**Mobile robot arm for research labs**

**Who and why**
- Robotics research groups need a machine that fetches objects indoors and across a yard.
- They maintain it themselves and often move or add sensors.

**Product**
- A wheeled base carrying a collaborative robot arm, with a gripper and cameras.
- 40 a year.

**Targets**
- Carries 5 kg at the arm's tool face, gripper and wrist camera included.
- Picks from above, from the floor and from a 900 mm bench, 250 mm in from the bench's edge.
- Takes objects up to 120 mm wide, gripped with 100 N.
- Drives at 3 km/h or more and turns on the spot.
- Climbs 80 mm edges; all wheels stay on the ground with 80 mm under any one.
- Passes a 1,000 mm doorway and fits a goods lift 1,500 mm deep. With the arm in its carrying position it stays under 1,600 mm.
- One camera looks down on the bench from at least 1,200 mm.
- Mass 150 kg.
- Runs on 48 V, four hours of mixed work per charge.
- If power fails at rest, the object stays gripped and sinks 50 mm at most.

**Surroundings and safety**
- Dust, wet ground, dry weather. Drive electrics and arm joints to IP54.
- Emergency stops to ISO 13850 on the base and on the hand-held panel.

**Must fit**
- Tools: ISO 9409-1-50-4-M6.
- Lab bench plates for the arm: four M8 on a 132 mm circle, with two 8 mm dowels opposite each other on that circle.

**Service**
- Battery and drive electrics come out with arm and sensors in place.

**Cost and maker**
- Build cost below €40,000.
- Made by a small machine and sheet-metal shop with one welder. There is no money for press dies or injection moulds.

**Design reasoning**

## What the machine must withstand

I first assume 175 kg with an object in the gripper, so 430 N on each wheel on average. Gripper and camera take about 1.6 kg of the payload, which leaves 3.4 kg for the object.

- **Skid turn.** At a friction of 0.8 a wheel can be asked for 0.8 × 430 N × 0.162 m = 56 N m.
- **Arm stretched level.** With the object 1.1 m out, the shoulder carries about 105 N m: (3.4 × 1.10 + 1.6 × 0.98 + arm 5.4 kg m) × 9.81.
- **Pitch on the hull.** The arm stands 246 mm ahead of the middle, so 105 + 23.4 × 9.81 × 0.246 = 161 N m. I design for 300 N m to cover braking and bumps.

## Four choices that set the layout

| Question | Chosen | Rejected, at the brief's limits |
|---|---|---|
| Uneven ground | Two rockers linked by a differential bar | A rigid frame lifts a wheel over 80 mm. Springs that give 40 mm under 430 N let the stretched arm tip the hull 2°, about 50 mm at the gripper |
| Arm position | 246 mm ahead of the middle | At the middle, the gripper reaches only 60 mm over the 900 mm bench; in front it reaches about 300 mm |
| Arm joints | Three large, three small | With all six large, heavier gears and motors alone add 37 N m at the shoulder: 142 N m against a peak of 150 |
| Electrics | A tray that slides out at the front | Access through the deck means removing the rack and arm |

Wheels are fixed and steer by skidding, which saves steering drives. The rear is left for the controller, power station and sensor mast. The mast camera looks out at 1,368 mm.

## Keeping four wheels down

Each rocker turns on a 240 mm slewing ring, whose 70 mm bore passes the motor cables. Its 8 mm plate, 3 mm bands and 3 mm web form a closed box, because skidding wheels twist it.

An 80 mm edge under one wheel tips its rocker by asin(80/644) = 7.1°. The rockers can differ by 19° before the rubber buffers strike.

The tie rods act 118 mm from the pivot. At 300 N m each carries 150/0.118 = 1.27 kN, which puts 2.5 kN on the bar's pin. The bar is 20 mm thick, 70 mm wide at the pivot and 30 mm at its ends. Where the taper ends, bending both ways gives 37 + 9 = 46 MPa.

Each axle runs in two 6005 bearings with centres 81 mm apart. Skidding bends it with 64 N m at the hub keyway, about 51 MPa. The gearbox's hollow shaft floats on the keyed stub, so only the bearings locate the axle.

## What each drive gives

| Axis | Asked, N m | Rated / peak, N m |
|---|---|---|
| Wheel | 56 | 50 / 120 |
| Base, 9 kg m² at 6.3 rad/s² | 57 | 87 / 150 |
| Shoulder | 105 | 87 / 150 |
| Elbow | 47 | 87 / 150 |
| Wrist 1 / wrist 2 | 15 / 12 | 10 / 28 |
| Wrist 3, load near its axis | small | 10 / 28 |
| Gripper screw | 0.74 | 0.8 / 1.1 |

The joints use frameless motors and 101:1 strain-wave reducers, whose crossed-roller bearings carry the links. At 70 % efficiency the large motor gives 1.5 × 101 × 0.7 = 106 N m. The reducer's 87 N m is its life rating at 2,000 rpm; on average it bears 140 N m, and the small one 14. Reducer ratings need checking against the units bought. The 86/80 mm upper-arm tube sees only 7 MPa.

When power fails, a spring pushes a pin between six spokes on each rotor. The rotor turns 60° at most before a spoke meets the pin, which is 0.6° at the joint. A friction clutch slips at 2.2 or 0.25 N m, so that a turning rotor isn't stopped dead.

The gripper's parallel links are 100 mm long and its levers 19 mm. Two pads at 100 N pull the nut with 2 × 100 × 100/19 = 1.05 kN. The M8 screw needs 0.74 N m at a friction of 0.12, and it locks itself, so the grip survives a power failure.

## Made without dies or moulds

| Pieces | Material | Process and what it asks |
|---|---|---|
| Hull, deck, rockers, fenders | Aluminium 5052-H32 | Laser and fold; bend radius equals thickness. Hull and rockers welded |
| Horns, bar bracket | Mild steel S235 | Laser; bracket folded |
| Rails, posts, cross bars | Aluminium 6063-T6 | Sawn 30 × 30 slotted profile; posts and cross bars tapped M8 in the core |
| Arm tubes, foot, flanges, bearing carriers | Aluminium 6061-T6 | Turned, then drilled in jigs |
| Wheel hubs | Aluminium 7075-T6 | Turned and broached |
| Axles, rotor shafts, lead screw | Steel C45 | Turned; axles and rotor shafts ground at their bearing seats |
| Joint housings, elbow | Aluminium A356 | Sand-cast, bored and milled |
| Palm, fingers, links | Aluminium 6061-T6 | Milled; inside corners fit the cutter |
| Lids, socket box, camera bracket | PA12 | Printed from powder |

The cost aim decides for two joint sizes instead of six: patterns, jigs and gear orders then serve 120 joints a year of each size. A large housing milled from solid would start as a 5 kg block, and its cable room wraps awkwardly round the motor seat; a sand core forms that room.

The mass target decides for aluminium. The deck weighs 4.2 kg; in steel it would weigh 12 kg. Slotted profile spares the welder and lets users move sensors.

Wheels, gear motors, slewing rings, reducers, joint motors, battery, controller, computer and safety relay are bought.

## Power and cables

The 48 V, 40 Ah battery feeds wheels and arm. A separate power station feeds the monitor, router and mast cameras. Tray leads part at a docking connector; only the scanner's lead is unplugged by hand.

Arm power and bus run through the joints' 15 and 7 mm tube bores. Gripper and wrist-camera cables run outside. While they are fitted, the controller limits base and wrists to half a turn each way. It always limits the elbow to 150°: folded to 161°, it can bring the hand into the shoulder.

Both stop buttons act on a two-channel relay. It opens two contactors in series, the drivers' torque-off inputs, the arm's stop inputs and the gripper supply.

## Assembly and service

1. Weld and coat hull and rockers. Build the axles, hang the rockers and link them.
2. Close the deck, then bolt on controller, rack and mast.
3. Build the joints on the bench. Stack the arm from foot to wrist, threading its leads, and fit the lids last.
4. Add the gripper, slide in the tray and close the front panel.

For service, eight screws free the front panel and four hold the tray. A thumb screw stops the tray 330 mm out. Reaching the rear drivers or lifting out the battery means taking the whole tray out, about 28 kg and a lift for two.

## Check against the brief

| Target | Verdict |
|---|---|
| 5 kg payload | Missed as a continuous load at full stretch: shoulder and wrists exceed rated torque. Within peak for short moves. The shoulder's reducer bears 140 N m on average and can stay, but its motor, with 106 N m, must be stronger. The small reducers must bear more than 15 N m on average, not 14; their added weight must be worked through |
| Floor; bench 250 mm in | Met: floor reached up to about 590 mm ahead of the scanner; about 300 mm over the bench, with 38 mm of lift left at 250 mm |
| 120 mm objects, 100 N | Opening met, about 140 mm; grip to be tested, as it depends on screw friction |
| 3 km/h, turning | Speed met, 3.7 km/h; turning exceeds rated torque briefly, to be tested |
| 80 mm edge | Wheel contact met; 100 mm clearance under the rockers. Climbing needs friction of 0.57 with equally loaded axles, but about 0.8 when both rear wheels stand against the edge: to be tested, also at a slant. Wet ground may not give 0.8, so larger wheels, or holding the arm forward to load the front axle, must be worked out before release |
| Door, lift, height | Met: 870 mm wide for 1,000, about 1,290 mm long with arm forward for 1,500, 1,430 mm high for 1,600 |
| Camera above the bench | Missed: high enough at 1,368 mm, but it sits level, so it must see 29° below level to cover the bench's near edge. A wedge must tilt it down by about 26°, toward the first 250 mm of bench. Its hood then stands 36 mm further forward, where the gripper's camera bracket can strike it, so the hood's shape and the arm's path must be worked out with the wedge |
| 150 kg | Missed: about 172 kg estimated. Battery, power station, controller, gear motors and wheels alone weigh 77 kg. A 12 V converter on the main battery instead of the power station saves about 10 kg and takes some 50 W; the gripper driver, now screwed to the power station, then needs a seat of its own, and the converter a fused lead from the hull. Can the buyer accept 162 kg plus the stronger joints? |
| 48 V, four hours | Voltage met; 1.92 kWh allows 480 W on average, or about 430 W beside the 12 V converter, to be tested |
| Power failure | Grip met, as the screw locks itself above a friction of about 0.05, and I assume 0.12. Sinking to be tested: 22 mm with three joints adding up, and slip in the brake clutches may add 10 to 20 mm, 42 mm at worst. Four spokes per rotor instead of six would make the 22 mm 33, so 53 mm at worst |
| IP54, ISO 13850 | To be tested. Gear motors, arm controller, arm supply and gripper driver sit outside the sealed hull and are listed without a rating: each must be bought to IP54 or enclosed. Both stop buttons still need a yellow background |
| Collaborative arm | Not shown: contact forces on people must be worked out and measured, and the controller's limits set from them |
| Tool and bench-plate interfaces | Met: four M6, a 6 mm pin hole on 50 mm and a 31.5 mm recess; the foot takes four M8 and two 8 mm dowels on 132 mm |
| Battery and electrics out, arm and sensors in place | Missed in one point: the laser scanner comes off with the front panel. Arm, mast and the other sensors stay. The scanner needs its own bracket under the hull floor, below the tray's path and clear of its thumb screw. There, as on the panel, the fingers can strike it when the arm swings down, so its place must be worked out with the arm's path |
| €40,000 | Not costed; two joint sizes and no moulds serve it. Prices of bought units and the shop's hours must be added up before release |

Some weak spots stay open. A wrist housing can meet an outer cable in some poses. In others the hand can meet the arm's own links, the arm plate, the laser scanner or the mast, so the controller must bar all these poses. Deck, switch panel, slewing rings and rockers are located only by their screws. Some screws clamp less than one diameter of metal, and rely on thread locker. The cast joint housings keep some sharp inside corners, which pattern and core box must round. The program draws the driver boards only as outlines, without their circuits, which must be designed before release.

I haven't yet drawn the stronger joints, the 12 V converter, the camera wedge and the scanner's own bracket into the model that follows. All four hold up its release, as do the buyer's answer on mass, the climb on wet ground, the driver boards' circuits and the cost sum.

design.py (build123d, millimetres) builds the pieces and their assembly, and ends with product, the parts list, where each made piece names the folder of its shop programs. Its other words: bodies: what moves as one, the first standing still; joins: how the copies of a body hold; joints: a tree, each at 0 in the pose drawn; stops: copies that meet at the end of a range; loops: pins that close a linkage; couples: gears, screws, belts and cables; rolls: how it runs on the floor; cables: drawn only; order: each copy with the way it comes from, and how far; show: about six seconds of the product at work; along: threaded on before the wire is fixed; yearly: how many are made in a year; spec: the ratings, loads, sizes and flows of such a product; drives: what moves each axis; tools: tool points with their payload. Part 1 of 6:

FILE: design.py
"""Wheeled mobile manipulator: a skid-steer base on differential rockers, a six-axis arm, a two-finger gripper and a sensor mast."""

import math
from collections import defaultdict, namedtuple
from contextlib import contextmanager
from functools import cache
from types import SimpleNamespace

from build123d import *


# ---------------------------------------------------------------- sizes: fits and threads
PLAY, SPIGOT_PLAY, PRESS, BOND = 0.04, 0.08, 0.03, 0.06  # on the diameter: sliding fit, large spigot, press fit, bond line
SEAT, REGISTER = 0.01, 0.04  # k5 and N7 bearing seats; H7/g6 of a reducer and its front plate in their register
LEAD_IN, CUTTER_R = 0.5, 3.2
EDGE_BREAK = 0.3  # the programs take this off cut edges that a hand meets, and small pieces are tumbled
PITCH = {2: 0.4, 2.5: 0.45, 3: 0.5, 4: 0.7, 5: 0.8, 6: 1, 8: 1.25, 10: 1.5, 12: 1.75}
TAP_DRILL = {2: 1.6, 2.5: 2.05, 3: 2.5, 4: 3.3, 5: 4.2, 6: 5, 8: 6.8, 10: 8.5}
CLEAR = {2: 2.4, 2.5: 2.9, 3: 3.4, 4: 4.5, 5: 5.5, 6: 6.6, 8: 9, 10: 11}
RIGHT, LEFT = -1, 1
SIDES = {RIGHT: "right", LEFT: "left"}

# ---------------------------------------------------------------- sizes: hull
HULL_REAR, HULL_FRONT, HULL_Y, HULL_TOP = -375, 362, 210, 453
HULL_FLOOR, BELLY_Z, BELLY_X, BELLY_RAMP = 280, 195, 85, 170
SIDE_T, PAN_T, DECK_T, PANEL_T, TRAY_T, LEDGE = 5, 3, 5, 4, 6, 20
FOAM_W, FOAM_T, FOAM_GAP, DRIP_EDGE = 5, 3, 2, 6  # deck and front panel seat on ledges and posts, and squeeze a foam strip to this gap
SWITCH_PANEL_H, SWITCH_WINDOW, SWITCH_PANEL_SCREWS_Z, PANEL_GASKET_T, PANEL_GASKET_GAP = 64, (364, 34), (408, 440), 2, 1.7
FRONT_TAB_Y, FRONT_TAB_SCREW_Y, DRAIN_D, DRAIN_Y = 178, 60, 12, 120
REAR_INSIDE, FRONT_INSIDE = HULL_REAR + PAN_T, HULL_FRONT - PANEL_T
WALL_TOP, WALL_FRONT = HULL_TOP - FOAM_GAP, FRONT_INSIDE - FOAM_GAP
SWITCH_PANEL_X = HULL_REAR - PANEL_GASKET_GAP - PANEL_T
DECK_Z = HULL_TOP + DECK_T
TRAY_Z = HULL_FLOOR + PAN_T + TRAY_T
TRAY_REAR, TRAY_FRONT, TRAY_Y = -360, 347, 172
TRAY_SCREWS = [(x, y) for x in (-192, 328) for y in (-110, 110)]
GUIDES_X, GUIDE_L, GUIDE_W, GUIDE_T, GUIDE_PLAY, GUIDE_LEAD, GUIDE_PITCH, CAP_T, CAP_LIP = (-262, 255), 160, 18, 8, 0.25, (25, 4), 90, 3, 6
TRAY_STOP_X, TRAY_PULL, CLINCH_D, CLINCH_H, SMALL_CLINCH_D = 335, 330, 8.8, 4, 5.4
HANDLES_X, HANDLE_SPAN, HANDLE_H, HANDLE_D = (-193, 335), 100, 55, 10
BATTERY, STRAP_Y, STRAP_W, STRAP_T, STRAP_FOOT, PAD_T, PAD_SQUEEZE = (300, 300, 155), 90, 30, 2, 26, 5, 1.5
MAT_Y, MAT_T = 133, 2
BATTERY_Z = TRAY_Z + MAT_T
STRAP_X, STRAP_SCREW_X = BATTERY[0] / 2 + PAD_T - PAD_SQUEEZE, BATTERY[0] / 2 + 17
EAR, EAR_T = 12, 3  # mounting ears of the bought boxes
DOCK, DOCK_Z, DOCK_NOSE, DOCK_PIN, DOCK_PIN_Y, DOCK_PLAY, DOCK_SCREW_Y = (40, 160, 60), 322, (12, 110, 36), (10, 24), 68, 1, 45
BOXES = {  # size and places on the tray; the fuses lie right behind the front panel
    "Dock plug": (DOCK, [(REAR_INSIDE + 1.5 * DOCK[0] + DOCK_PLAY, 0)]),
    "Wheel driver": ((120, 32, 126), [(-270, -136), (-270, 136)]),
    "Safety relay": ((70, 90, 95), [(-245, 45)]),
    "DC converter": ((70, 60, 36), [(-245, -58)]),
    "Computer": ((140, 120, 60), [(252, 90)]),
    "Contactor": ((50, 46, 65), [(212, -125), (212, -50)]),
    "Fuse block": ((70, 110, 45), [(288, -85)]),
}
TRAY_LANE, WALL_LANE_Y, WALL_LANE_PITCH, CLIPS_X, MOTOR_CABLE, DATA_CABLE = (182, 162), 200, 9, (-160, -270), 7.5, 5
PANEL_D, PANEL_Z = 22, 418  # 22 mm panel devices and glands in the end panels, each on its own sealing washer
PANEL = {"Power button": -165, "Stop button": 160, "Isolator": 105, "Charge socket": 55}
GLANDS_Y, DATA_GLAND_Y, PANEL_RIM_PITCH = (-120, -80, -40), 0, (97, 48)
FRONT_GLAND_Z = 352
SCANNER_X, SCANNER_Z, SCANNER, SCANNER_HOLES = 490, 268, 50, 40
SCANNER_BRACKET_W, SCANNER_BRACKET_T, SCANNER_SCREW_Z, SCANNER_SCREW_Y = 64, 4, 308, 18

# ---------------------------------------------------------------- sizes: rockers and differential
PIVOT_Z, RING_D, RING_FACE_D, RING_BORE, RING_W = 325, 240, 210, 70, 30
RING_OUTER_R, RING_OUTER_N, RING_OUTER_W, NIPPLE_ANGLE, NIPPLE = 110, 8, 21, 45, (6, 7)
RING_INNER_R, RING_INNER_N = 55, 6
ROCKER_Y = HULL_Y + RING_W
ROCKER_T, BAND_T, BOX_W, COVER_T = 8, 3, 45, 1.5
WEB_T, WEB_HOLES = 3, SimpleNamespace(carrier=98, cable=44, lead=36, screw=13, spacer=12)  # the web under the cover closes the rocker to a box
BAND_W, COVER_Y = BOX_W - WEB_T, ROCKER_Y + ROCKER_T + BOX_W
ROCKER_TOP = [(35, 352), (274, 230), (350, 230), (380, 200), (380, 134)]
ROCKER_UNDER = [(59, 193), (228, 100), (350, 100), (378, 128)]
ROCKER_HUMP = [(108, 315), (62, 378), (20, 396), (-46, 412), (-110, 412), (-110, 314)]
COVER_SCREWS = [(0, 339), (-172, 263), (172, 263), (-128, 181), (128, 181)]
FENDER_SCREWS = [(272, 212), (350, 211)]
CABLE_HOLE, CABLE_HOLE_Z, LEAD_HOLE, MOTOR_LEAD, MOTOR_CABLE_PITCH = 32, 311, 20, (150, 224), 12
HORN_BALL, HORN_T = (-107, 428), 5
HORN_SCREWS = [(-94, 398), (-54, 398), (-94, 357)]
HORN = [(-130, 338), (-130, 425), (-118, 444), (-96, 444), (-40, 406), (-40, 386), (-88, 338)]
BALL_W, BALL_D, EYE_D, EYE_W, EYE_L, BALL_SPACER = 12, 16, 24, 9, 36, 5  # ISO 12240-4 rod end, M8
ROD_Y = ROCKER_Y + ROCKER_T + HORN_T + BALL_SPACER + BALL_W / 2
BAR_X, BAR_Z, BAR_W, BAR_H, BAR_BUSH, BAR_PIN, BAR_PIN_L = -430, 378, 30, 20, 20, 16, 25
BAR_MIDDLE_W, BAR_FLAT, BAR_TAPER_END = 70, 20, 175
BAR_L = 2 * (ROD_Y - BALL_W / 2 - BALL_SPACER)
ROD_D, ROD_THREAD, ROD_IN = 10, 22, 14
ROD_SPAN = math.dist(HORN_BALL, (BAR_X, BAR_Z))
ROD_L = round(ROD_SPAN - 2 * (EYE_L - ROD_IN))
BAR_BRACKET_T, BAR_BRACKET_Z, BAR_BRACKET_SCREWS_Z = 6, 306, (316, 338)
BAR_SWING = 4.2
BUFFER_D, BUFFER_L, BUFFER_STUD, STOP_X, STOP_PAD, STOP_LUG = 50, 20, 12, 260, (60, 50, 6), (40, 55, 15)
STOP_Y = HULL_Y - SIDE_T / 2
FENDER = [(178, 301), (262, 351), (410, 351), (443, 292), (462, 302)]
FENDER_FLANGE = [(272, 339), (396, 339), (364, 200), (258, 200)]
FENDER_T, FENDER_Y = 4, 435

# ---------------------------------------------------------------- sizes: wheels
AXLE_X, TYRE_R, TYRE_W, WHEEL_Y = 322, 162, 125, 367
LUGS, LUG_H, LUG_W, LUG_ANGLE = 14, 12, 15, 42
RIM_SEAT_R, RIM_FLANGE_R, RIM_STEP_R, RIM_WELL_R, RIM_HALF_W, RIM_T = 76, 87, 71, 66, 47, 2  # 6 inch rim
WHEEL_BOLT_R, WHEEL_BOLTS = 46, 3
WHEEL_TURN = {(AXLE_X, RIGHT): 88, (-AXLE_X, RIGHT): 62, (AXLE_X, LEFT): 88, (-AXLE_X, LEFT): 62}
B6005 = (25, 47, 12)
# along the axle, from the rocker plate's inner face
CARRIER_FLANGE_R, CARRIER_FLANGE_T, CARRIER_R, CARRIER_PILOT_R, CARRIER_L, CARRIER_BOLT_R = 48, 8, 32, 28, 106, 40
INNER_BEARING_Z, OUTER_BEARING_Z, AXLE_END, AXLE_STUB, AXLE_STUB_D, AXLE_COLLAR_D = 5, 86, 136, 70, 20, 30
GEARBOX_GAP, AXLE_CLIP = 1.5, (23.9, 1.2, 3)  # the gearbox's hollow shaft slides on the keyed stub, and ends this far from any shoulder; circlip DIN 471
SLEEVE_D, SLEEVE_L = 32, 10
HUB_BOSS_D, HUB_D, HUB_FACE, HUB_T, HUB_PILOT_D, HUB_RECESS_D, HUB_END = 44, 114, 142, 13, 40, 34, 150
AXLE_WASHER = (8.4, 30, 5)  # it spans the hub's bore, clear of the axle's end
HUB_KEY, MOTOR_KEY = (8, 7, 25), (6, 6, 50)  # DIN 6885 A
HUB_KEY_Z, MOTOR_KEY_Z = 121, -36
GEARBOX, GEARBOX_W, MOTOR_SQUARE, MOTOR_L, MOTOR_DROP = 96, 88, 82, 158, 15

# ---------------------------------------------------------------- sizes: rack, in 30 x 30 profile with 8 mm slots
PROFILE, SLOT, LIP, SLOT_ROOM, SLOT_DEPTH, CORE_D = 30, 8.2, 2.2, 16.5, 9, 6.8
RAIL_Y, RAIL_Z, RAIL_TOP = HULL_Y - PROFILE / 2, DECK_Z + PROFILE / 2, DECK_Z + PROFILE
END_CAP_T, END_CAP_PIN = 2, 8
RACK_RAIL_L, MAST_L, SHORT_POST_L = 300, 822, 240
MAST_X, SHORT_POST_X = HULL_REAR + PROFILE / 2, HULL_REAR + RACK_RAIL_L - PROFILE / 2
MAST_TOP, SHELF_Z = RAIL_TOP + MAST_L, RAIL_TOP + SHORT_POST_L
CROSS_L, CROSS_HOLE_Y = 2 * RAIL_Y - PROFILE, 50
CROSS_Z = {"shelf": SHELF_Z - PROFILE / 2, "pendant": 880, "monitor": 1102, "top": MAST_TOP - PROFILE / 2}
BRACE_X, BRACE_ANGLE, BRACE_NUTS = -135, 57, (34, 52)
BRACE_L = (BRACE_X - MAST_X - PROFILE / 2) / math.cos(math.radians(BRACE_ANGLE))
PLATE_T, GUSSET, GUSSET_HOLE, GUSSET_T, WASHER_T = 3, 35, 21, 4, 3
RACK_SCREWS_X, DECK_SCREWS_X, ARM_SCREWS_X = (-290, -205), (-20,), (78, 204, 330)
ARM_PLATE_REAR, ARM_PLATE_L, ARM_PLATE_T, ARM_CROSS_SCREW_Y = 48, 312, 12, 95
ARM_Z = RAIL_TOP + ARM_PLATE_T
SHELF_T = 4
CONTROLLER, CONTROLLER_AT = (310, 304, 244), (-183, 22)
SUPPLY, SUPPLY_AT = (126, 40, 184), (-103, -155)
POWER_UNIT, POWER_UNIT_X, POWER_UNIT_FEET = (204, 300, 230), -234, (150, 220)
PENDANT, PENDANT_TILT, PENDANT_Z, PENDANT_PORT_Z, PENDANT_WELL_PITCH = (34, 340, 236), 6, 798, 45, 80
STUD_Y, STUD_D, STUD_NECK_D, STUD_STEPS, PENDANT_SLOT, PENDANT_LIFT = 100, 14, 8, (2, 5, 8), 22, 35
GRIPPER_DRIVER, GRIPPER_DRIVER_AT = (90, 60, 20), (-95, 108)
MONITOR, ROUTER = (12, 356, 230), (36, 170, 112)
USB_HUB, USB_HUB_Y = (90, 44, 26), 142
MAST_CAMERA = (48, 190, 88)
HOOD = [(1, -25, 44, 130), (36, -27, 62, 130), (76, -22, 73, 122), (101, 2, 72, 104), (120, 28, 40, 88)]  # height, rear, front, half width
ANTENNA_X, ANTENNA_Y, ANTENNA_PLATE_D, ANTENNA_HOLES = -284, 135, 80, 26
REAR_CAMERA_Y, COIL_TURNS, COIL_TIES = -160, 11, (108, 140, -72)
HANK_AT, HANK_HALF, HANK_TURNS = (-314, -148, 1092), (26, 54), 6
IMU, IMU_AT = (40, 34, 18), (76, 138)

# ---------------------------------------------------------------- sizes: arm
ARM_X, SHOULDER_H, UPPER_ARM, FOREARM, WRIST_OFFSET, FLANGE_OFFSET = 246, 89.2, 425, 392.3, 109.2, 82.3
UPPER_ARM_ANGLE, FOREARM_ANGLE = 122, -18.5
GAP, GASKET_T, GASKET_GAP, LID_T, BOARD_T = 0.6, 3, 2, 2.5, 1.6

ENCODER_GAP, ENCODER_HEAD = 2, 1.6  # the optical head wants 1 to 2.5 mm to its disc
SENSOR_OUT = 2.5  # the angle sensor lies outside its magnet ring's rim, where the radial and the tangential field are both strong
FLOAT, FLOAT_SPRING_T, TUBE_STEP, DISC_STEP = 1, 0.3, 1, 1  # room for the rear bearing's spring; what is turned off the diameter for a shoulder
SEAL_W, SEAL_WEB, RACE_GRIND, RACE_L, SNAP_LAND, SPRING_TURNS = 4, 1, 0.08, 10, 1.8, 5

# A joint module: z runs from the joint's plane to the lid
LARGE = SimpleNamespace(
    name="Large", r=59, stub_r=56.5, axis=65, stub=71, seam=102.5, slant=20, top=136, crown=12, blend=4,
    spigot_r=51.5, spigot=11, cup_r=44.5, collar=3, dish=4, ring_m=4, ring_n=8, radial_l=12, dowel=(4, 10),
    gear_r=55, gear_z=12, gear_end=34, gear_bolt_r=51, gear_l=35, out_r=42.5, out_bolt_r=38.5, out_l=16, flex_r=31,
    cam_z=2, cam_w=11.5, cam_flat=8, plate_end=38, hub_r=22, bearing=(25, 37, 7), front_z=31, seal=(28, 35), tube_seal=24, snap=(38, 1.5, 2.3),
    stator_r=47, stack=(44, 64), turns=4, air_r=29.5, magnet_bore=36, web=(70, 79), room_r=55, waist_r=52, pocket_x=30,
    end_d=23, shaft_bore=19, tube_d=18, tube_wall=1.5, star_r=28, star_hub=17, star_t=2, star_lift=2.5, lining=1, pin_d=5, disc_r=22,
    small_m=3, spacer_r=49, spacer_angles=(45, 135, 225, 315), low_spacer=22, high_spacer=20, lid_floor=3, lid_l=8,
    solenoid=(14, 18, 11), solenoid_m=3, solenoid_ear=11, lead_r=38, lead_d=14, magnet=(17, 6),
    tube_plug=(-36, 0), stub_plug=(28, 0), brake_plug=(40, -16), phase_pitch=8, motor_pitch=3.5, riser_x=56.6, riser_h=16, wire=4.4, phase_wire=2,
    spring_d=32, spring_h=4.5, spring_t=0.6, waves=3, groove_d=22, clip_t=1.2, clip_w=2.9, torque=(87, 150),
)
SMALL = SimpleNamespace(
    name="Small", r=38, stub_r=36.5, axis=47.7, stub=47, seam=70.5, slant=23, top=104, crown=9, blend=3,
    spigot_r=33, spigot=8.5, cup_r=27.5, collar=2, dish=3.5, ring_m=3, ring_n=6, radial_l=8, dowel=(3, 8),
    gear_r=35, gear_z=8.5, gear_end=23.5, gear_bolt_r=31.5, gear_l=25, out_r=25, out_bolt_r=22, out_l=12, flex_r=17.5,
    cam_z=1.5, cam_w=7.5, cam_flat=5, plate_end=26.5, hub_r=15.5, bearing=(17, 26, 5), front_z=22, seal=(19, 27), tube_seal=16, snap=(26.8, 1.2, 1.75),
    stator_r=27, stack=(31, 43), turns=3, air_r=16.5, magnet_bore=21, web=(47, 53), room_r=34.5, waist_r=31.5, pocket_x=21,
    end_d=15, shaft_bore=11, tube_d=10, tube_wall=1.5, star_r=16, star_hub=11, star_t=1.5, star_lift=1.5, lining=0.8, pin_d=3, disc_r=13,
    small_m=2.5, spacer_r=29.5, spacer_angles=(60, 180, 300), low_spacer=18, high_spacer=20, lid_floor=2.5, lid_l=6,
    solenoid=(9, 13, 8), solenoid_m=2, solenoid_ear=7.5, lead_r=21.5, lead_d=6, magnet=(10, 5),
    tube_plug=(-22, -10), stub_plug=(15, -16), brake_plug=(21, -6), phase_pitch=6, motor_pitch=2.5, riser_x=32.5, riser_h=17, wire=3.6, phase_wire=1.2,
    spring_d=22, spring_h=2.6, spring_t=0.25, waves=3, groove_d=14.3, clip_t=1, clip_w=2.2, torque=(10, 28),
)
for size in (LARGE, SMALL):
    size.socket = size.spigot + 0.5
    size.mouth_z = size.dish - size.spigot
    size.tube_z = size.mouth_z + 1.5
    size.race = size.tube_d - RACE_GRIND
    size.shaft_z = size.cam_z + SEAL_W + 0.5
    size.hub_z = size.front_z - SEAL_WEB - SEAL_W
    size.snap_z = size.front_z + size.bearing[2]
    size.snap_groove = (size.snap_z - 0.1, size.snap_z + size.snap[1])
    size.hub_end = size.snap_groove[1] + SNAP_LAND
    size.back_z = size.web[0] - FLOAT
    size.clutch_z = size.web[1] + size.star_lift
    size.star_z = size.clutch_z + size.lining
    size.spring_z = size.star_z + size.star_t + size.lining
    size.clip_z = size.spring_z + size.spring_h + size.lining
    size.groove = (size.clip_z - 0.1, size.clip_z + size.clip_t)  # DIN 471
    size.disc_z = size.groove[1] + 1.5
    size.board_z = size.web[1] + size.low_spacer
    size.shaft_end = size.board_z - ENCODER_HEAD - ENCODER_GAP
    size.journal = size.tube_d - TUBE_STEP
    size.magnet_z = size.board_z + BOARD_T + 2.5
    size.tube_end = size.magnet_z + size.magnet[1] + 1
    size.post_z = size.board_z + BOARD_T + size.high_spacer
    size.board_r = size.room_r - 1.5
GEAR_RATIO, JOINT_SPEED, STAR_SPOKES, PRELOAD, BRAKE_STROKE = 101, 180, 6, 0.2, 4
RING_SCREW_ANGLE, LEAD_ANGLE, DOG_D, BUSH_WALL = 150, 25, 2, 1
FOOT_D, FOOT_T, FOOT_BOLT_R, FOOT_DOWEL_R, FOOT_SOCKET = 149, 9, 66, 66, 16  # the arm's standard foot: 4 x M8 on 132, two 8 mm dowels
FOOT_SLOT = (9, 8 + PLAY)  # the second dowel only clocks the foot: its slot points at the first, and takes up their distance
FOOT_H = SHOULDER_H - LARGE.axis
FOOT_BORE, FOOT_GROOVE = 40, 6  # the lead lies in a groove under the foot, so that it goes in with its plugs on
SOCKET_BOX, SOCKET_BOX_X, SOCKET_BOX_WALL, SOCKET_Z, SOCKET_BOX_SEAT, BASE_PLUG_L = (50, 34, 27), -110, 3, 13, 17, 46
SOCKET_BOX_SCREWS = [(-66, -11), (-66, 11)]
UPPER_TUBE_D, UPPER_TUBE_BORE, TUBE_COLLAR, TUBE_COVE = 86, 80, 3, 10
UPPER_TUBE_L = UPPER_ARM - 2 * LARGE.stub
FOREARM_Y = WRIST_OFFSET - SMALL.axis - SMALL.stub
ELBOW_MOUTH, ELBOW_BACK, ELBOW_REACH, ELBOW_BRANCH_R, ELBOW_SOCKET, ELBOW_WALL = LARGE.stub - FOREARM_Y, 50, 76, 41.5, 16, 5
FORE_TUBE_D, FORE_TUBE_WALL, WRIST_COLLAR, WRIST_COLLAR_IN = 75, 4, 4, 16
FORE_SEAT_D, FORE_SEAT_BORE = 74.5, 67.5  # the drawn tube is turned where it fits
FORE_TUBE_L = FOREARM - SMALL.stub - WRIST_COLLAR - ELBOW_REACH + ELBOW_SOCKET
TOOL_L, TOOL_D, TOOL_NOSE = FLANGE_OFFSET - SMALL.axis, 75, 6.5
TOOL_FACE_D, TOOL_BOLT_R, TOOL_RECESS, TOOL_DOWEL = 63, 25, 31.5, 6  # ISO 9409-1-50-4-M6: recess and pin hole are H7
TOOL_DOWEL_DEEP = 6.2  # in flange and coupling alike
TOOL_SOCKET_Z, TOOL_ROOM = 15, 19
SOCKET_M, SOCKET_PITCH = 8, 1  # M8 x 1 circular connectors, IEC 61076-2-104
TOOL_CONVERTER = (25.4, 25.4, 10.2)  # the 1 x 1 inch case
TIES_UPPER, TIE_FORE, TOOL_CABLE = (170, 260), 258, 4.5

# ---------------------------------------------------------------- sizes: gripper; z along the tool, x across the fingers
COUPLING_L, GRIP_D, GRIP_NECK_D, GRIP_CONE, GRIP_END, GRIP_WALL, GRIP_ROOM_D = 14, 75, 62, 46, 56, 5, 54
GRIP_BOLTS = [(x, y) for x in (-15, 15) for y in (-28.3, 28.3)]
GRIP_MOTOR_D, GRIP_MOTOR_L, GRIP_MOTOR_BOLT_R, GRIP_SHAFT_D, GRIP_SHAFT_L = 32, 48, 13, 6, 15  # a flat motor of 17 on a gearhead of 31
PALM_HALF, PALM_T, PALM_END, FORK_FLOOR, PALM_NOSE, FORK = 39, 26, 109, 70, 10, 15
PALM_SCREWS = [(x, y) for x in (-19.5, 19.5) for y in (-10.3, 10.3)]
KNUCKLE_AT, INNER_AT, CRANK_AT, LINK, OPEN_ANGLE, STROKE_ANGLE = (30, 86), (13, 94), (62, 84), 100, 40, 43.1
SCREW_M, SCREW_COLLAR_D, SCREW_COLLAR_L, SCREW_BUSH, RELEASE_SLOT = 8, 16, 5, (5, 7, 5), (1.5, 2)
THRUST, THRUST_WASHER, END_PLAY = (10, 18, 5.5), 1.6, 0.05  # thrust bearing F10-18M
COLLAR_Z = GRIP_END + THRUST[2]
THRUST_END = COLLAR_Z + SCREW_COLLAR_L + THRUST[2]
NUT_L, NUT_H, NUT_CORE, NUT_PIN_X, NUT_OPEN_Z = 32, 14, 11.4, 11, 97
LEVER_T, LEVER_W, LEVER_L, LEVER_PIN_R = 7, 11, 23.5, 14
LEVER_ARM = KNUCKLE_AT[0] - NUT_PIN_X
LEVER_ANGLE = math.degrees(math.atan((NUT_OPEN_Z - KNUCKLE_AT[1]) / LEVER_ARM))
NUT_TRAVEL = round(NUT_OPEN_Z - KNUCKLE_AT[1] - LEVER_ARM * math.tan(math.radians(LEVER_ANGLE - STROKE_ANGLE)), 1)
WINDOW = (NUT_OPEN_Z - NUT_TRAVEL - NUT_H / 2, NUT_OPEN_Z + NUT_H / 2)  # its ends stop the nut
PIN_D, FINGER_W, INNER_W, INNER_EAR, TOE, SIDE_PLAY = 5, 14, 12, 4.3, 13, 0.2
REACH = (LINK * math.sin(math.radians(OPEN_ANGLE)), LINK * math.cos(math.radians(OPEN_ANGLE)))
OUTER_TIP = (KNUCKLE_AT[0] + REACH[0], KNUCKLE_AT[1] + REACH[1])
INNER_TIP = (INNER_AT[0] + REACH[0], INNER_AT[1] + REACH[1])
FINGER_L = math.dist(CRANK_AT, OUTER_TIP)
TIP_STUB, BLADE_T, BLADE_W, BLADE_END, SLEEVE_T = 12, 5, 20, 66, 1.5
CAMERA, CAMERA_Y, CAMERA_Z, CAMERA_BRACKET_W = (165, 30, 44), 62, 106, 38
CAMERA_BRACKET = [(57, 13), (80, 13), (80, 30), (96, 46), (118, 56), (118, 62), (68, 62), (57, 48)]
CAMERA_SCREWS = [(-12, 66), (12, 66)]
CABLE_CLAMP, CLAMP_PITCH, GRIP_PLUG_L = (22, 10, 7), 12, 24


# ---------------------------------------------------------------- sketches and holes that many pieces share
Drilling = namedtuple("Drilling", "at along d depth tap tap_depth sink ream flat fine", defaults=(0, 0, 0, False, False, 0))
UP, DOWN = (0, 0, 1), (0, 0, -1)


def polar(r, angle):
    return r * math.cos(math.radians(angle)), r * math.sin(math.radians(angle))


def ring(r, n, start=None):
    """n points on a circle, half a step off the x axis unless a start is given."""
    return [polar(r, (180 / n if start is None else start) + 360 * k / n) for k in range(n)]


def both_ways(half):
    """A line of points for x > 0, continued by its mirror image."""
    return [(-x, z) for x, z in reversed(half)] + list(half)


def plain(at, along, d, through, sink=0):
    return Drilling(tuple(at), tuple(along), d, through + 0.5, sink=sink)


def tapped(at, along, m, deep=0, through=0):
    thread = deep or through + 0.3
    return Drilling(tuple(at), tuple(along), TAP_DRILL[m], thread + (2.5 * PITCH[m] if deep else 0.2), m, thread)


def socket_thread(at, along, through):
    return tapped(at, along, SOCKET_M, through=through)._replace(d=SOCKET_M - SOCKET_PITCH, fine=SOCKET_PITCH)


def reamed(at, along, d, deep):
    return Drilling(tuple(at), tuple(along), d, deep, ream=True)


def counterbored(at, along, d, deep):
    return Drilling(tuple(at), tuple(along), d, deep, flat=True)


def radial(r, z, n, frame=Location()):
    """Mouth and inward direction of n holes round a barrel."""
    planes = [Plane(frame * Plane((x, y, z), z_dir=(-x, -y, 0)).location) for x, y in ring(r, n)]
    return [(p.origin, p.z_dir) for p in planes]


def socket_holes(size, r, frame, wall, inset=None):
    """Countersunk holes in a socket whose mouth lies on the frame's origin and looks along its z."""
    m = size.ring_m
    return [plain(at, way, CLEAR[m], wall + 0.2, 2.24 * m + 0.2) for at, way in radial(r, -(inset or size.spigot / 2), size.ring_n, frame)]


def spigot_holes(size, z, wall, r=None):
    return [tapped(at, way, size.ring_m, through=wall) for at, way in radial(r or size.spigot_r, z, size.ring_n)]


def clock_hole(size, r, z, wall, tight=False, frame=Location(), angle=0):
    """A radial dowel through socket and spigot lets a link go on in one position only; it is tight in the socket, and is driven through to part them."""
    plane = Plane(frame * Plane((*polar(r, angle), z), z_dir=(*polar(-1, angle), 0)).location)
    return [reamed(plane.origin, plane.z_dir, size.dowel[0] + (-0.02 if tight else 0.03), wall + 1)]


def socket_dowel(size, frame):
    return clock_hole(size, size.stub_r, -size.spigot / 2, size.stub_r - size.spigot_r, True, frame)


def spigot_dowel(size, z, angle=0):
    return clock_hole(size, size.spigot_r, z, size.spigot_r - size.cup_r, angle=angle)


def output_screws(size):
    """They lie between the spigot's radial screws and its dowel."""
    return ring(size.out_bolt_r, size.ring_n, 90 / size.ring_n)


def chamfered(points):
    """Corners (a, b) or (a, b, chamfer) of a closed outline, as plain points."""
    out = []
    for before, here, after in zip([points[-1], *points], points, [*points[1:], points[0]]):
        if len(here) == 2:
            out.append(tuple(here))
            continue
        for other in (before, after):
            share = here[2] / math.dist(here[:2], other[:2])
            out.append((here[0] + (other[0] - here[0]) * share, here[1] + (other[1] - here[1]) * share))
    return out


def outline(points, plane=Plane.XY, radius=0):
    """A polygon's sketch, its corners chamfered one by one or all rounded."""
    with BuildSketch(plane) as sketch:
        with BuildLine():
            Polyline(*chamfered(points), close=True)
        make_face()
        if radius:
            fillet(sketch.vertices(), radius)
    face = sketch.sketch.face()
    return face if face.normal_at().dot(plane.z_dir) > 0 else -face


def hollow_corners(builder):
    """The inside corners of the sketch that is being built, which a cutter leaves round."""
    face = builder.face()
    metal = lambda v: sum(face.is_inside((v.X + x, v.Y + y, 0)) for x, y in ring(0.2, 24))
    return [v for v in builder.vertices() if metal(v) > 13]


def turn(profile, mode=Mode.ADD):
    """Revolves a profile of (radius, z) about the piece's z axis."""
    revolve(outline(profile, Plane.XZ), Axis.Z, mode=mode)


def sleeve(inner, outer, z0, z1, edge=0):
    """The profile of a plain ring between two radii."""
    corners = [(inner, z0), (outer, z0), (outer, z1), (inner, z1)]
    return [(r, z, edge) if edge and r else (r, z) for r, z in corners]


def drill_shape(hole):
    r, cone = hole.d / 2, 0 if hole.flat else 0.3 * hole.d
    mouth = hole.sink / 2 + 0.2 if hole.sink else max(hole.tap, hole.d) / 2
    steps = [(r, hole.sink / 2 - r)] if hole.sink else [(mouth, hole.tap_depth), (r, hole.tap_depth)] if hole.tap else []
    points = [(0, -0.2), (mouth, -0.2), *steps, (r, hole.depth), (0, hole.depth + cone)]
    return Plane(hole.at, z_dir=hole.along).location * Rot(0, 0, 37) * Solid.revolve(Face(Wire.make_polygon([(a, 0, b) for a, b in points])), 360, Axis.Z)


def drill(holes):
    """Drills, counterbores and taps the piece that is being built."""
    for kind in ([h for h in holes if h.flat], [h for h in holes if not h.flat]):
        if kind:
            add([drill_shape(h) for h in kind], mode=Mode.SUBTRACT)


def bent_strip(path, t, plane=Plane.XZ):
    """The section of a strip whose outside follows the path and whose metal lies to its left; inside bend radius t."""
    points = [Vector(p) for p in path]
    ways = [(b - a).normalized() for a, b in zip(points, points[1:])]
    lefts = [Vector(-w.Y, w.X) for w in ways]
    mitres = [lefts[0], *((a + b) / (1 + a.dot(b)) for a, b in zip(lefts, lefts[1:])), lefts[-1]]
    inner = [p + m * t for p, m in zip(points, mitres)]
    with BuildSketch(plane) as sketch:
        with BuildLine():
            Polyline(*points, *reversed(inner), close=True)
        make_face()
        for k in range(1, len(points) - 1):
            to_left = ways[k - 1].cross(ways[k]).Z > 0
            for corner, radius in ((points[k], 2 * t if to_left else t), (inner[k], t if to_left else 2 * t)):
                fillet(sketch.vertices().sort_by_distance(corner)[0], radius)
    face = sketch.sketch.face()
    return face if face.normal_at().dot(plane.z_dir) > 0 else -face


def through_plate(points, d, t):
    return [plain((x, y, t), DOWN, d, t) for x, y in points]


def tapped_plate(points, m, t):
    return [tapped((x, y, t), DOWN, m, through=t) for x, y in points]


def threads_of(holes):
    """The tapped holes of a bought piece, as the product lists them."""
    return [{"male": False, "d": h.tap, "pitch": PITCH[h.tap], "from": list(h.at), "to": list(Vector(h.at) + Vector(h.along) * h.tap_depth)}
            for h in holes if h.tap]


def thread(male, d, z0, z1, pitch=None):
    return {"male": male, "d": d, "pitch": pitch or PITCH[d], "from": [0, 0, z0], "to": [0, 0, z1]}


# ---------------------------------------------------------------- hull: a tight-welded aluminium tub with two drains; its deck and end panels are screwed on over gaskets
KEEL = [(HULL_REAR, HULL_FLOOR), *both_ways([(BELLY_X, BELLY_Z), (BELLY_RAMP, HULL_FLOOR)])]
HULL_OUTLINE = [(HULL_REAR, WALL_TOP), *KEEL, (WALL_FRONT, HULL_FLOOR), (WALL_FRONT, WALL_TOP)]
PAN_PATH = HULL_OUTLINE[:-1]
PAN_W = 2 * (HULL_Y - SIDE_T)
RING_OUTER_SCREWS = [(x, PIVOT_Z + z) for x, z in ring(RING_OUTER_R, RING_OUTER_N)]
RING_INNER_SCREWS = [(x, PIVOT_Z + z) for x, z in ring(RING_INNER_R, RING_INNER_N, 0)]
LEDGE_SCREWS_X = (*RACK_SCREWS_X, *DECK_SCREWS_X, *ARM_SCREWS_X)
LEDGE_FROM, LEDGE_TO = REAR_INSIDE + LEDGE + 1, FRONT_INSIDE - LEDGE - 1
CORNER_POST_FROM = HULL_FLOOR + 2 * PAN_T


def on_posts(heights):
    return [(y, z) for y in (-RAIL_Y, RAIL_Y) for z in heights]


BAR_BRACKET_SCREWS, SWITCH_PANEL_SCREWS = on_posts(BAR_BRACKET_SCREWS_Z), on_posts(SWITCH_PANEL_SCREWS_Z)
PANEL_RIM_SCREWS = [(a * PANEL_RIM_PITCH[0], PANEL_Z + b * PANEL_RIM_PITCH[1] / 2) for a in (-1, 0, 1) for b in (-1, 1)]
DOCK_SCREWS, DRAINS = [(k * DOCK_SCREW_Y, DOCK_Z) for k in (-1, 1)], [(0, k * DRAIN_Y) for k in (-1, 1)]
DATA_HOLES = ring(DATA_CABLE - 1, 3, 90)
FRONT_PANEL_SCREWS = on_posts((BAR_BRACKET_SCREWS_Z[0], BAR_Z, SWITCH_PANEL_SCREWS_Z[1]))
SCANNER_BRACKET_SCREWS = [(y, SCANNER_SCREW_Z) for y in (-SCANNER_SCREW_Y, SCANNER_SCREW_Y)]


def ears(size, at, along_x=False):
    reach = size[0 if along_x else 1] / 2 + EAR / 2
    return [(at[0] + k * reach * along_x, at[1] + k * reach * (not along_x)) for k in (-1, 1)]


CONTROLLER_SCREWS = [p for y in (-110, 110) for p in ears(CONTROLLER, (CONTROLLER_AT[0], CONTROLLER_AT[1] + y), True)]
SUPPLY_SCREWS = ears(SUPPLY, SUPPLY_AT, True)
GUIDE_HOLES = [(k * GUIDE_PITCH / 2, GUIDE_W / 2 - 0.5) for k in (-1, 1)]
GUIDE_SCREWS = [(x + a, side * (TRAY_Y + GUIDE_PLAY + b)) for x in GUIDES_X for side in SIDES for a, b in GUIDE_HOLES]
HANDLE_SCREWS = [(x, k * HANDLE_SPAN / 2) for x in HANDLES_X for k in (-1, 1)]
STRAP_SCREWS = [(x, y) for y in (-STRAP_Y, STRAP_Y) for x in (-STRAP_SCREW_X, STRAP_SCREW_X)]


@cache
def make_hull_side():
    with BuildPart() as side:
        extrude(outline(HULL_OUTLINE), SIDE_T)
        fillet([e for e in side.edges().filter_by(Axis.Z) if (round(e.center().X), round(e.center().Y)) in KEEL], 3)  # the corners under the foam stay square
        drill(through_plate(RING_OUTER_SCREWS, CLEAR[6], SIDE_T) + through_plate([(0, CABLE_HOLE_Z)], CABLE_HOLE, SIDE_T))
    return side.part


def pan_holes():
    return ([plain((HULL_REAR, y, z), (1, 0, 0), CLEAR[6], PAN_T) for y, z in BAR_BRACKET_SCREWS + SWITCH_PANEL_SCREWS + DOCK_SCREWS]
            + [plain((HULL_REAR, y, z), (1, 0, 0), SMALL_CLINCH_D, PAN_T) for y, z in PANEL_RIM_SCREWS]
            + [plain((x, y, BELLY_Z), UP, DRAIN_D, PAN_T) for x, y in DRAINS]
            + [plain((x, y, HULL_FLOOR), UP, CLEAR[6], PAN_T) for x, y in TRAY_SCREWS + GUIDE_SCREWS]
            + [plain((TRAY_STOP_X, 0, HULL_FLOOR), UP, CLINCH_D, PAN_T)])


@cache
def make_hull_pan():
    with BuildPart() as pan:
        extrude(bent_strip(PAN_PATH, PAN_T), PAN_W / 2, both=True)
        with BuildSketch(Plane.YZ.offset(HULL_REAR)):
            with Locations((0, PANEL_Z)):
                RectangleRounded(*SWITCH_WINDOW, PAN_T)
        extrude(amount=PAN_T, mode=Mode.SUBTRACT)
        drill(pan_holes())
    return pan.part


def corner_post_holes():
    return [tapped((LEDGE / 2, 0, z), (-1, 0, 0), 6, through=LEDGE) for z in (*BAR_BRACKET_SCREWS_Z, BAR_Z, *SWITCH_PANEL_SCREWS_Z)]


@cache
def make_corner_post():  # takes the end panels, and leads the differential's pull into the hull's side
    with BuildPart() as post:
        with BuildSketch(Plane.XY.offset(CORNER_POST_FROM)):
            Rectangle(LEDGE, LEDGE)
        extrude(amount=HULL_TOP - CORNER_POST_FROM)
        drill(corner_post_holes())
    return post.part


FRONT_TAB_SCREWS = [(k * FRONT_TAB_SCREW_Y, RAIL_Z) for k in (-1, 1)]


@cache
def make_front_panel():  # behind it lie the fuses, and the tray slides out; its tab is screwed to the arm's cross bar, and keeps it flat on the foam
    half = [(HULL_Y, HULL_FLOOR), (HULL_Y, DECK_Z - 0.5), (FRONT_TAB_Y, DECK_Z - 0.5), (FRONT_TAB_Y, RAIL_TOP - 1)]
    with BuildPart() as panel:
        extrude(outline(both_ways(half), radius=1), PANEL_T)
        drill(through_plate(FRONT_PANEL_SCREWS + FRONT_TAB_SCREWS + SCANNER_BRACKET_SCREWS, CLEAR[6], PANEL_T)
              + through_plate([(0, FRONT_GLAND_Z)], PANEL_D + 0.4, PANEL_T))
    return panel.part


def build_switch_plate(t, window=None, devices=()):
    with BuildPart() as plate:
        with BuildSketch():
            with Locations((0, PANEL_Z)):
                RectangleRounded(PAN_W, SWITCH_PANEL_H, 2)
                if window:
                    RectangleRounded(*window, PAN_T, mode=Mode.SUBTRACT)
        extrude(amount=t)
        drill(through_plate(SWITCH_PANEL_SCREWS, CLEAR[6], t) + through_plate(PANEL_RIM_SCREWS, CLEAR[4], t) + through_plate(devices, PANEL_D + 0.4, t))
    return plate.part


@cache
def make_switch_panel():  # it covers a window in the rear wall, under the deck's drip edge
    return build_switch_plate(PANEL_T, devices=[(y, PANEL_Z) for y in (*PANEL.values(), *GLANDS_Y, DATA_GLAND_Y)])


@cache
def make_panel_gasket():
    return build_switch_plate(PANEL_GASKET_T, SWITCH_WINDOW)


@cache
def make_stop_pad():  # under the hull's side, where a rocker's buffer strikes
    with BuildPart() as pad:
        with BuildSketch():
            RectangleRounded(*STOP_PAD[:2], 3)
        extrude(amount=STOP_PAD[2])
    return pad.part


def ledge_holes():
    return [tapped((x, 0, LEDGE / 2), DOWN, 6, through=LEDGE) for x in LEDGE_SCREWS_X]


@cache
def make_ledge():
    with BuildPart() as ledge:
        with BuildSketch(Plane.YZ.offset(LEDGE_FROM)):
            Rectangle(LEDGE, LEDGE)
        extrude(amount=LEDGE_TO - LEDGE_FROM)
        drill(ledge_holes())
    return ledge.part


def deck_holes():
    return tapped_plate(CONTROLLER_SCREWS + SUPPLY_SCREWS, 5, DECK_T)


@cache
def make_deck():
    with BuildPart() as deck:
        rear = HULL_REAR - DRIP_EDGE
        extrude(outline([(rear, -HULL_Y, 3), (WALL_FRONT, -HULL_Y), (WALL_FRONT, HULL_Y), (rear, HULL_Y, 3)]), DECK_T)
        drill(through_plate([(x, y) for x in LEDGE_SCREWS_X for y in (-RAIL_Y, RAIL_Y)], CLEAR[6], DECK_T) + deck_holes())
    return deck.part


def tray_holes():
    boxes = [p for size, places in BOXES.values() for at in places for p in ears(size, at)]
    handles = [plain((x, y, 0), UP, CLEAR[5], TRAY_T, 11.6) for x, y in HANDLE_SCREWS]
    return tapped_plate(boxes, 4, TRAY_T) + tapped_plate(STRAP_SCREWS, 5, TRAY_T) + tapped_plate(TRAY_SCREWS, 6, TRAY_T) + handles


@cache
def make_tray():
    with BuildPart() as tray:
        extrude(outline([(TRAY_REAR, -TRAY_Y), (TRAY_FRONT, -TRAY_Y), (TRAY_FRONT, TRAY_Y), (TRAY_REAR, TRAY_Y)], radius=8), TRAY_T)
        with BuildSketch():
            with GridLocations(160, 130, 2, 2):
                RectangleRounded(135, 105, 10)
            for piece in ("Computer", "Fuse block", "Safety relay"):  # air under the boxes
                (long, wide, _), spots = BOXES[piece]
                with Locations(*spots):
                    RectangleRounded(long - 24, wide - 24, 10)
            with Locations((TRAY_STOP_X - TRAY_PULL / 2, 0)):  # the stop screw runs here: one end seats the tray, the other ends its pull
                SlotCenterToCenter(TRAY_PULL, CLEAR[6] - 0.2)
        extrude(amount=TRAY_T, mode=Mode.SUBTRACT)
        drill(tray_holes())
    return tray.part


def build_guide_strip(inner, t):
    """y counts outward from the tray's edge; each end has a lead-in."""
    (long, deep), end = GUIDE_LEAD, GUIDE_L / 2
    with BuildPart() as strip:
        extrude(outline(both_ways([(end - long, inner), (end, inner + deep), (end, GUIDE_W)]), radius=2), t)
        drill(through_plate(GUIDE_HOLES, CLEAR[6], t))
    return strip.part


@cache
def make_tray_guide():
    return build_guide_strip(0, GUIDE_T)


@cache
def make_guide_cap():  # it keeps the tray from tipping
    return build_guide_strip(-CAP_LIP, CAP_T)


STRAP_PATH = both_ways([(STRAP_X, MAT_T + BATTERY[2] - STRAP_T), (STRAP_X, 0), (BATTERY[0] / 2 + STRAP_FOOT, 0)])


def strap_holes():
    return [plain((x, 0, 0), UP, CLEAR[5], STRAP_T) for x in (-STRAP_SCREW_X, STRAP_SCREW_X)]


@cache
def make_battery_strap():
    with BuildPart() as strap:
        extrude(bent_strip(STRAP_PATH, STRAP_T), STRAP_W / 2, both=True)
        drill(strap_holes())
    return strap.part


SCANNER_PATH = [(HULL_FRONT, SCANNER_SCREW_Z + 14), (HULL_FRONT, SCANNER_Z - SCANNER_BRACKET_T), (SCANNER_X + 34, SCANNER_Z - SCANNER_BRACKET_T)]
SCANNER_SCREWS = [(SCANNER_X, y) for y in (-SCANNER_HOLES / 2, SCANNER_HOLES / 2)]


def scanner_bracket_holes():
    return ([plain((HULL_FRONT, y, z), (1, 0, 0), CLEAR[6], SCANNER_BRACKET_T) for y, z in SCANNER_BRACKET_SCREWS]
            + [plain((x, y, SCANNER_Z), DOWN, CLEAR[4], SCANNER_BRACKET_T) for x, y in SCANNER_SCREWS])


@cache
def make_scanner_bracket():
    with BuildPart() as bracket:
        extrude(bent_strip(SCANNER_PATH, SCANNER_BRACKET_T), SCANNER_BRACKET_W / 2, both=True)
        drill(scanner_bracket_holes())
    return bracket.part


# ---------------------------------------------------------------- rockers: a welded box of plate, two bands and a web, under a cover
TOP_BAND_PATH = both_ways(ROCKER_TOP)[::-1]
UNDER_BAND_PATH = both_ways(ROCKER_UNDER)
FENDER_POSTS = [(k * x, z) for k in (-1, 1) for x, z in FENDER_SCREWS]
AXLES = [(-AXLE_X, TYRE_R), (AXLE_X, TYRE_R)]


def rocker_plate_holes():
    bolts = [(x + a, z + b) for x, z in AXLES for a, b in ring(CARRIER_BOLT_R, 4)]
    return (tapped_plate(COVER_SCREWS + FENDER_POSTS, 5, ROCKER_T) + tapped_plate(HORN_SCREWS, 6, ROCKER_T)
            + through_plate(bolts + RING_INNER_SCREWS, CLEAR[6], ROCKER_T))


@cache
def make_rocker_plate():
    with BuildPart() as plate:
        top = both_ways(ROCKER_TOP[1:])
        extrude(outline(UNDER_BAND_PATH + top[:3:-1] + ROCKER_HUMP + top[3::-1], radius=4), ROCKER_T)
        drill(through_plate(AXLES, 2 * CARRIER_PILOT_R + 0.4, ROCKER_T))
        drill(through_plate([(0, CABLE_HOLE_Z)], CABLE_HOLE, ROCKER_T) + through_plate(both_ways([MOTOR_LEAD]), LEAD_HOLE, ROCKER_T) + rocker_plate_holes())
    return plate.part

@cache
def make_top_band():
    with BuildPart() as band:
        extrude(bent_strip(TOP_BAND_PATH, BAND_T), BAND_W / 2, both=True)
    return band.part


@cache
def make_under_band():
    with BuildPart() as band:
        extrude(bent_strip(UNDER_BAND_PATH, BAND_T), BAND_W / 2, both=True)
    return band.part


@cache
def make_rocker_web():
    """It closes the section against the wheels' twist: a skid turn each way then strains the seams by 17 MPa at the under band's kink, and 28 at most."""
    ring_screws = [(x, z) for x, z in RING_INNER_SCREWS if z < ROCKER_TOP[0][1]]
    with BuildPart() as web:
        extrude(outline(UNDER_BAND_PATH + TOP_BAND_PATH, radius=4), WEB_T)
        for points, d in ((AXLES, WEB_HOLES.carrier), ([(0, CABLE_HOLE_Z - 6)], WEB_HOLES.cable), (both_ways([MOTOR_LEAD]), WEB_HOLES.lead),
                (ring_screws, WEB_HOLES.screw), (COVER_SCREWS + both_ways(FENDER_SCREWS[:1]), WEB_HOLES.spacer)):
            drill(through_plate(points, d, WEB_T))
        with BuildSketch():  # the outer fender spacers' holes open into the carriers'
            for axle, post in zip(AXLES, both_ways(FENDER_SCREWS[1:])):
                SlotCenterPoint((Vector(axle) + Vector(post)) / 2, post, WEB_HOLES.spacer)
        extrude(amount=WEB_T, mode=Mode.SUBTRACT)
    return web.part


def stop_lug_holes():
    return [tapped((0, ROCKER_Y - STOP_Y, 0), DOWN, 10, through=STOP_LUG[2])]


@cache
def make_stop_lug():  # y runs inward from the rocker plate; with one wheel hanging, its buffer takes 1 kN and gives 1 mm
    with BuildPart() as lug:
        Box(*STOP_LUG, align=(Align.CENTER, Align.MIN, Align.MAX))
        drill(stop_lug_holes())
    return lug.part


@cache
def make_rocker_cover():
    with BuildPart() as cover:
        extrude(outline(UNDER_BAND_PATH + TOP_BAND_PATH, radius=4), COVER_T)
        drill(through_plate(COVER_SCREWS + FENDER_POSTS, CLEAR[5], COVER_T) + through_plate(AXLES, 2 * CARRIER_R + 2, COVER_T))
    return cover.part


@cache
def make_horn():
    with BuildPart() as horn:
        extrude(outline(HORN, radius=6), HORN_T)
        drill(through_plate(HORN_SCREWS, CLEAR[6], HORN_T) + through_plate([HORN_BALL], 8.2, HORN_T))
    return horn.part


FENDER_PATH = FENDER[::-1]
FENDER_ROOT = COVER_Y + COVER_T
FENDER_W = FENDER_Y - FENDER_ROOT - 2 * FENDER_T


def build_fender(side):
    """A fender for the front wheel on that side; y counts from the rocker cover's face."""
    top, (rear, _), (front, _) = FENDER[1][1], *FENDER_FLANGE[:2]
    with BuildPart() as fender:
        extrude(bent_strip(FENDER_PATH, FENDER_T, Plane.XZ.offset(2 * FENDER_T)), FENDER_W)
        root = [(-3 * FENDER_T, top), (0, top), (0, FENDER_FLANGE[0][1])]
        extrude(bent_strip(root[::-1], FENDER_T, Plane.YZ.offset(rear)), front - rear)
        extrude(outline(FENDER_FLANGE, Plane.XZ), FENDER_T)
        drill([plain((x, 0, z), (0, -1, 0), CLEAR[5], FENDER_T) for x, z in FENDER_SCREWS])
        if side == LEFT:
            mirror(about=Plane.XZ, mode=Mode.REPLACE)
    return fender.part


@cache
def make_right_fender():
    return build_fender(RIGHT)


@cache
def make_left_fender():
    return build_fender(LEFT)


# ---------------------------------------------------------------- differential: a cross bar and two tie rods
def rocker_angle(bar_angle):
    """The right rocker's turn, nose down, when the bar has swung so far."""
    across, along = polar(ROD_Y, bar_angle)
    horn, end = Vector(HORN_BALL) - Vector(0, PIVOT_Z), Vector(BAR_X + along, BAR_Z - PIVOT_Z)
    rod = math.sqrt(ROD_SPAN**2 - (ROD_Y - across) ** 2)
    spread = math.acos((horn.length**2 + end.length**2 - rod**2) / (2 * horn.length * end.length))
    return round(math.degrees(math.atan2(horn.Y, horn.X) - math.atan2(end.Y, end.X) + spread), 2)


ROCKER_SWING = {1: rocker_angle(-BAR_SWING), -1: rocker_angle(BAR_SWING)}  # where the front and the rear buffer strike: both rockers stop together


def bar_holes():
    return [reamed((0, 0, BAR_H), DOWN, BAR_BUSH, BAR_H + 1), *(tapped((0, k * BAR_L / 2, BAR_H / 2), (0, -k, 0), 8, 21) for k in (-1, 1))]


def bar_outline():
    half = both_ways([(BAR_FLAT, BAR_MIDDLE_W / 2), (BAR_TAPER_END, BAR_W / 2), (BAR_L / 2, BAR_W / 2)])
    return outline([(x, y) for y, x in half] + [(-x, y) for y, x in half[::-1]], radius=2)


@cache
def make_differential_bar():  # widest at its pivot: 300 N m of pitch on the hull stress it with 36 MPa there, and 46 MPa where the taper ends
    with BuildPart() as bar:
        extrude(bar_outline(), BAR_H)
        drill(bar_holes())
    return bar.part


BAR_SEAT_Z = BAR_Z - BAR_H / 2 - 2
BAR_BRACKET_PATH = [(HULL_REAR, BAR_BRACKET_Z), (HULL_REAR, BAR_SEAT_Z), (BAR_X - 20, BAR_SEAT_Z)]


def bar_bracket_holes():
    return [plain((HULL_REAR, y, z), (-1, 0, 0), CLEAR[6], BAR_BRACKET_T)
            for y, z in BAR_BRACKET_SCREWS + DOCK_SCREWS] + [plain((BAR_X, 0, BAR_SEAT_Z), DOWN, 12.2, BAR_BRACKET_T)]


@cache
def make_bar_bracket():  # a beam from post to post: 300 N m of pitch on the hull put 2.5 kN on its pin
    with BuildPart() as bracket:
        extrude(bent_strip(BAR_BRACKET_PATH, BAR_BRACKET_T), PAN_W / 2, both=True)
        drill(bar_bracket_holes())
    return bracket.part


def tie_rod_profile():
    end, shoulder = ROD_L / 2, ROD_L / 2 - ROD_THREAD - 4
    half = [(ROD_D / 2, shoulder, LEAD_IN), (4, shoulder), (4, end, 0.9), (0, end)]
    return [(r, -z, *c) for r, z, *c in half[::-1]] + half


@cache
def make_tie_rod():
    with BuildPart() as rod:
        turn(tie_rod_profile())
    return rod.part


# ---------------------------------------------------------------- wheel ends: z along the axle, outward from the rocker plate's inner face
def carrier_profile():
    seat, flange = (B6005[1] - SEAT) / 2, ROCKER_T + CARRIER_FLANGE_T
    return [(seat, GEARBOX_GAP, LEAD_IN), (CARRIER_PILOT_R, GEARBOX_GAP, LEAD_IN), (CARRIER_PILOT_R, ROCKER_T), (CARRIER_FLANGE_R, ROCKER_T, LEAD_IN),
            (CARRIER_FLANGE_R, flange, LEAD_IN), (CARRIER_R, flange), (CARRIER_R, CARRIER_L, 1), (seat, CARRIER_L, LEAD_IN), (seat, OUTER_BEARING_Z),
            (seat - 2.5, OUTER_BEARING_Z), (seat - 2.5, INNER_BEARING_Z + B6005[2]), (seat, INNER_BEARING_Z + B6005[2])]


def carrier_holes():
    return [plain((x, y, ROCKER_T), UP, CLEAR[6], CARRIER_FLANGE_T) for x, y in ring(CARRIER_BOLT_R, 4)]


@cache
def make_bearing_carrier():
    with BuildPart() as carrier:
        turn(carrier_profile())
        drill(carrier_holes())
    return carrier.part


def axle_profile():
    stub, seat, slide, collar = (AXLE_STUB_D - PLAY) / 2, (B6005[0] + SEAT) / 2, (B6005[0] - PLAY) / 2, AXLE_COLLAR_D / 2
    inner, outer = INNER_BEARING_Z + B6005[2], OUTER_BEARING_Z + B6005[2]
    return [(0, -AXLE_STUB), (stub, -AXLE_STUB, 1), (stub, GEARBOX_GAP), (seat, GEARBOX_GAP, LEAD_IN), (seat, inner), (collar, inner, LEAD_IN),
            (collar, OUTER_BEARING_Z, LEAD_IN), (seat, OUTER_BEARING_Z), (seat, outer), (slide, outer), (slide, AXLE_END, 1), (0, AXLE_END)]


def key_floor(key, d):
    """How far from the axis a DIN 6885 keyway's floor lies."""
    return d / 2 - {6: 3.5, 8: 4}[key[0]]


AXLE_KEYS = [(HUB_KEY, HUB_KEY_Z, B6005[0]), (MOTOR_KEY, MOTOR_KEY_Z, AXLE_STUB_D)]
AXLE_TAP, AXLE_GROOVE = tapped((0, 0, AXLE_END), DOWN, 8, 19), (INNER_BEARING_Z - AXLE_CLIP[1], INNER_BEARING_Z + 0.1)


@cache
def make_axle():
    with BuildPart() as axle:
        turn(axle_profile())
        turn(sleeve(AXLE_CLIP[0] / 2, B6005[0], *AXLE_GROOVE), Mode.SUBTRACT)
        for key, z, d in AXLE_KEYS:
            with BuildSketch(Plane.YZ.offset(key_floor(key, d))):
                with Locations((0, z)):
                    SlotOverall(key[2], key[0], rotation=90)
            extrude(amount=key[1], mode=Mode.SUBTRACT)
        drill([AXLE_TAP])
    return axle.part


HUB_START, HUB_SEAT = OUTER_BEARING_Z + B6005[2] + SLEEVE_L, AXLE_END + 1
HUB_KEYWAY_TO = B6005[0] / 2 + 3.3


def seal_sleeve_profile():
    return sleeve(B6005[0] / 2, SLEEVE_D / 2, 0, SLEEVE_L, LEAD_IN)


@cache
def make_seal_sleeve():
    with BuildPart() as race:
        turn(seal_sleeve_profile())
    return race.part


def hub_profile():
    bore, back = B6005[0] / 2, HUB_FACE - HUB_T
    return [(bore, HUB_START, LEAD_IN), (HUB_BOSS_D / 2, HUB_START, 1), (HUB_BOSS_D / 2, back),
            (HUB_D / 2, back, 1), (HUB_D / 2, HUB_FACE, 1), (HUB_PILOT_D / 2, HUB_FACE), (HUB_PILOT_D / 2, HUB_END, 1), (HUB_RECESS_D / 2, HUB_END, LEAD_IN),
            (HUB_RECESS_D / 2, HUB_SEAT), (bore, HUB_SEAT)]


def hub_holes():
    return [tapped((x, y, HUB_FACE), DOWN, 10, through=HUB_T) for x, y in ring(WHEEL_BOLT_R, WHEEL_BOLTS, 0)]


@cache
def make_hub():
    with BuildPart() as hub:
        turn(hub_profile())
        with BuildSketch(Plane.XY.offset(HUB_START)):
            Rectangle(HUB_KEYWAY_TO, HUB_KEY[0], align=(Align.MIN, Align.CENTER))
        extrude(amount=HUB_SEAT - HUB_START, mode=Mode.SUBTRACT)
        drill(hub_holes())
    return hub.part
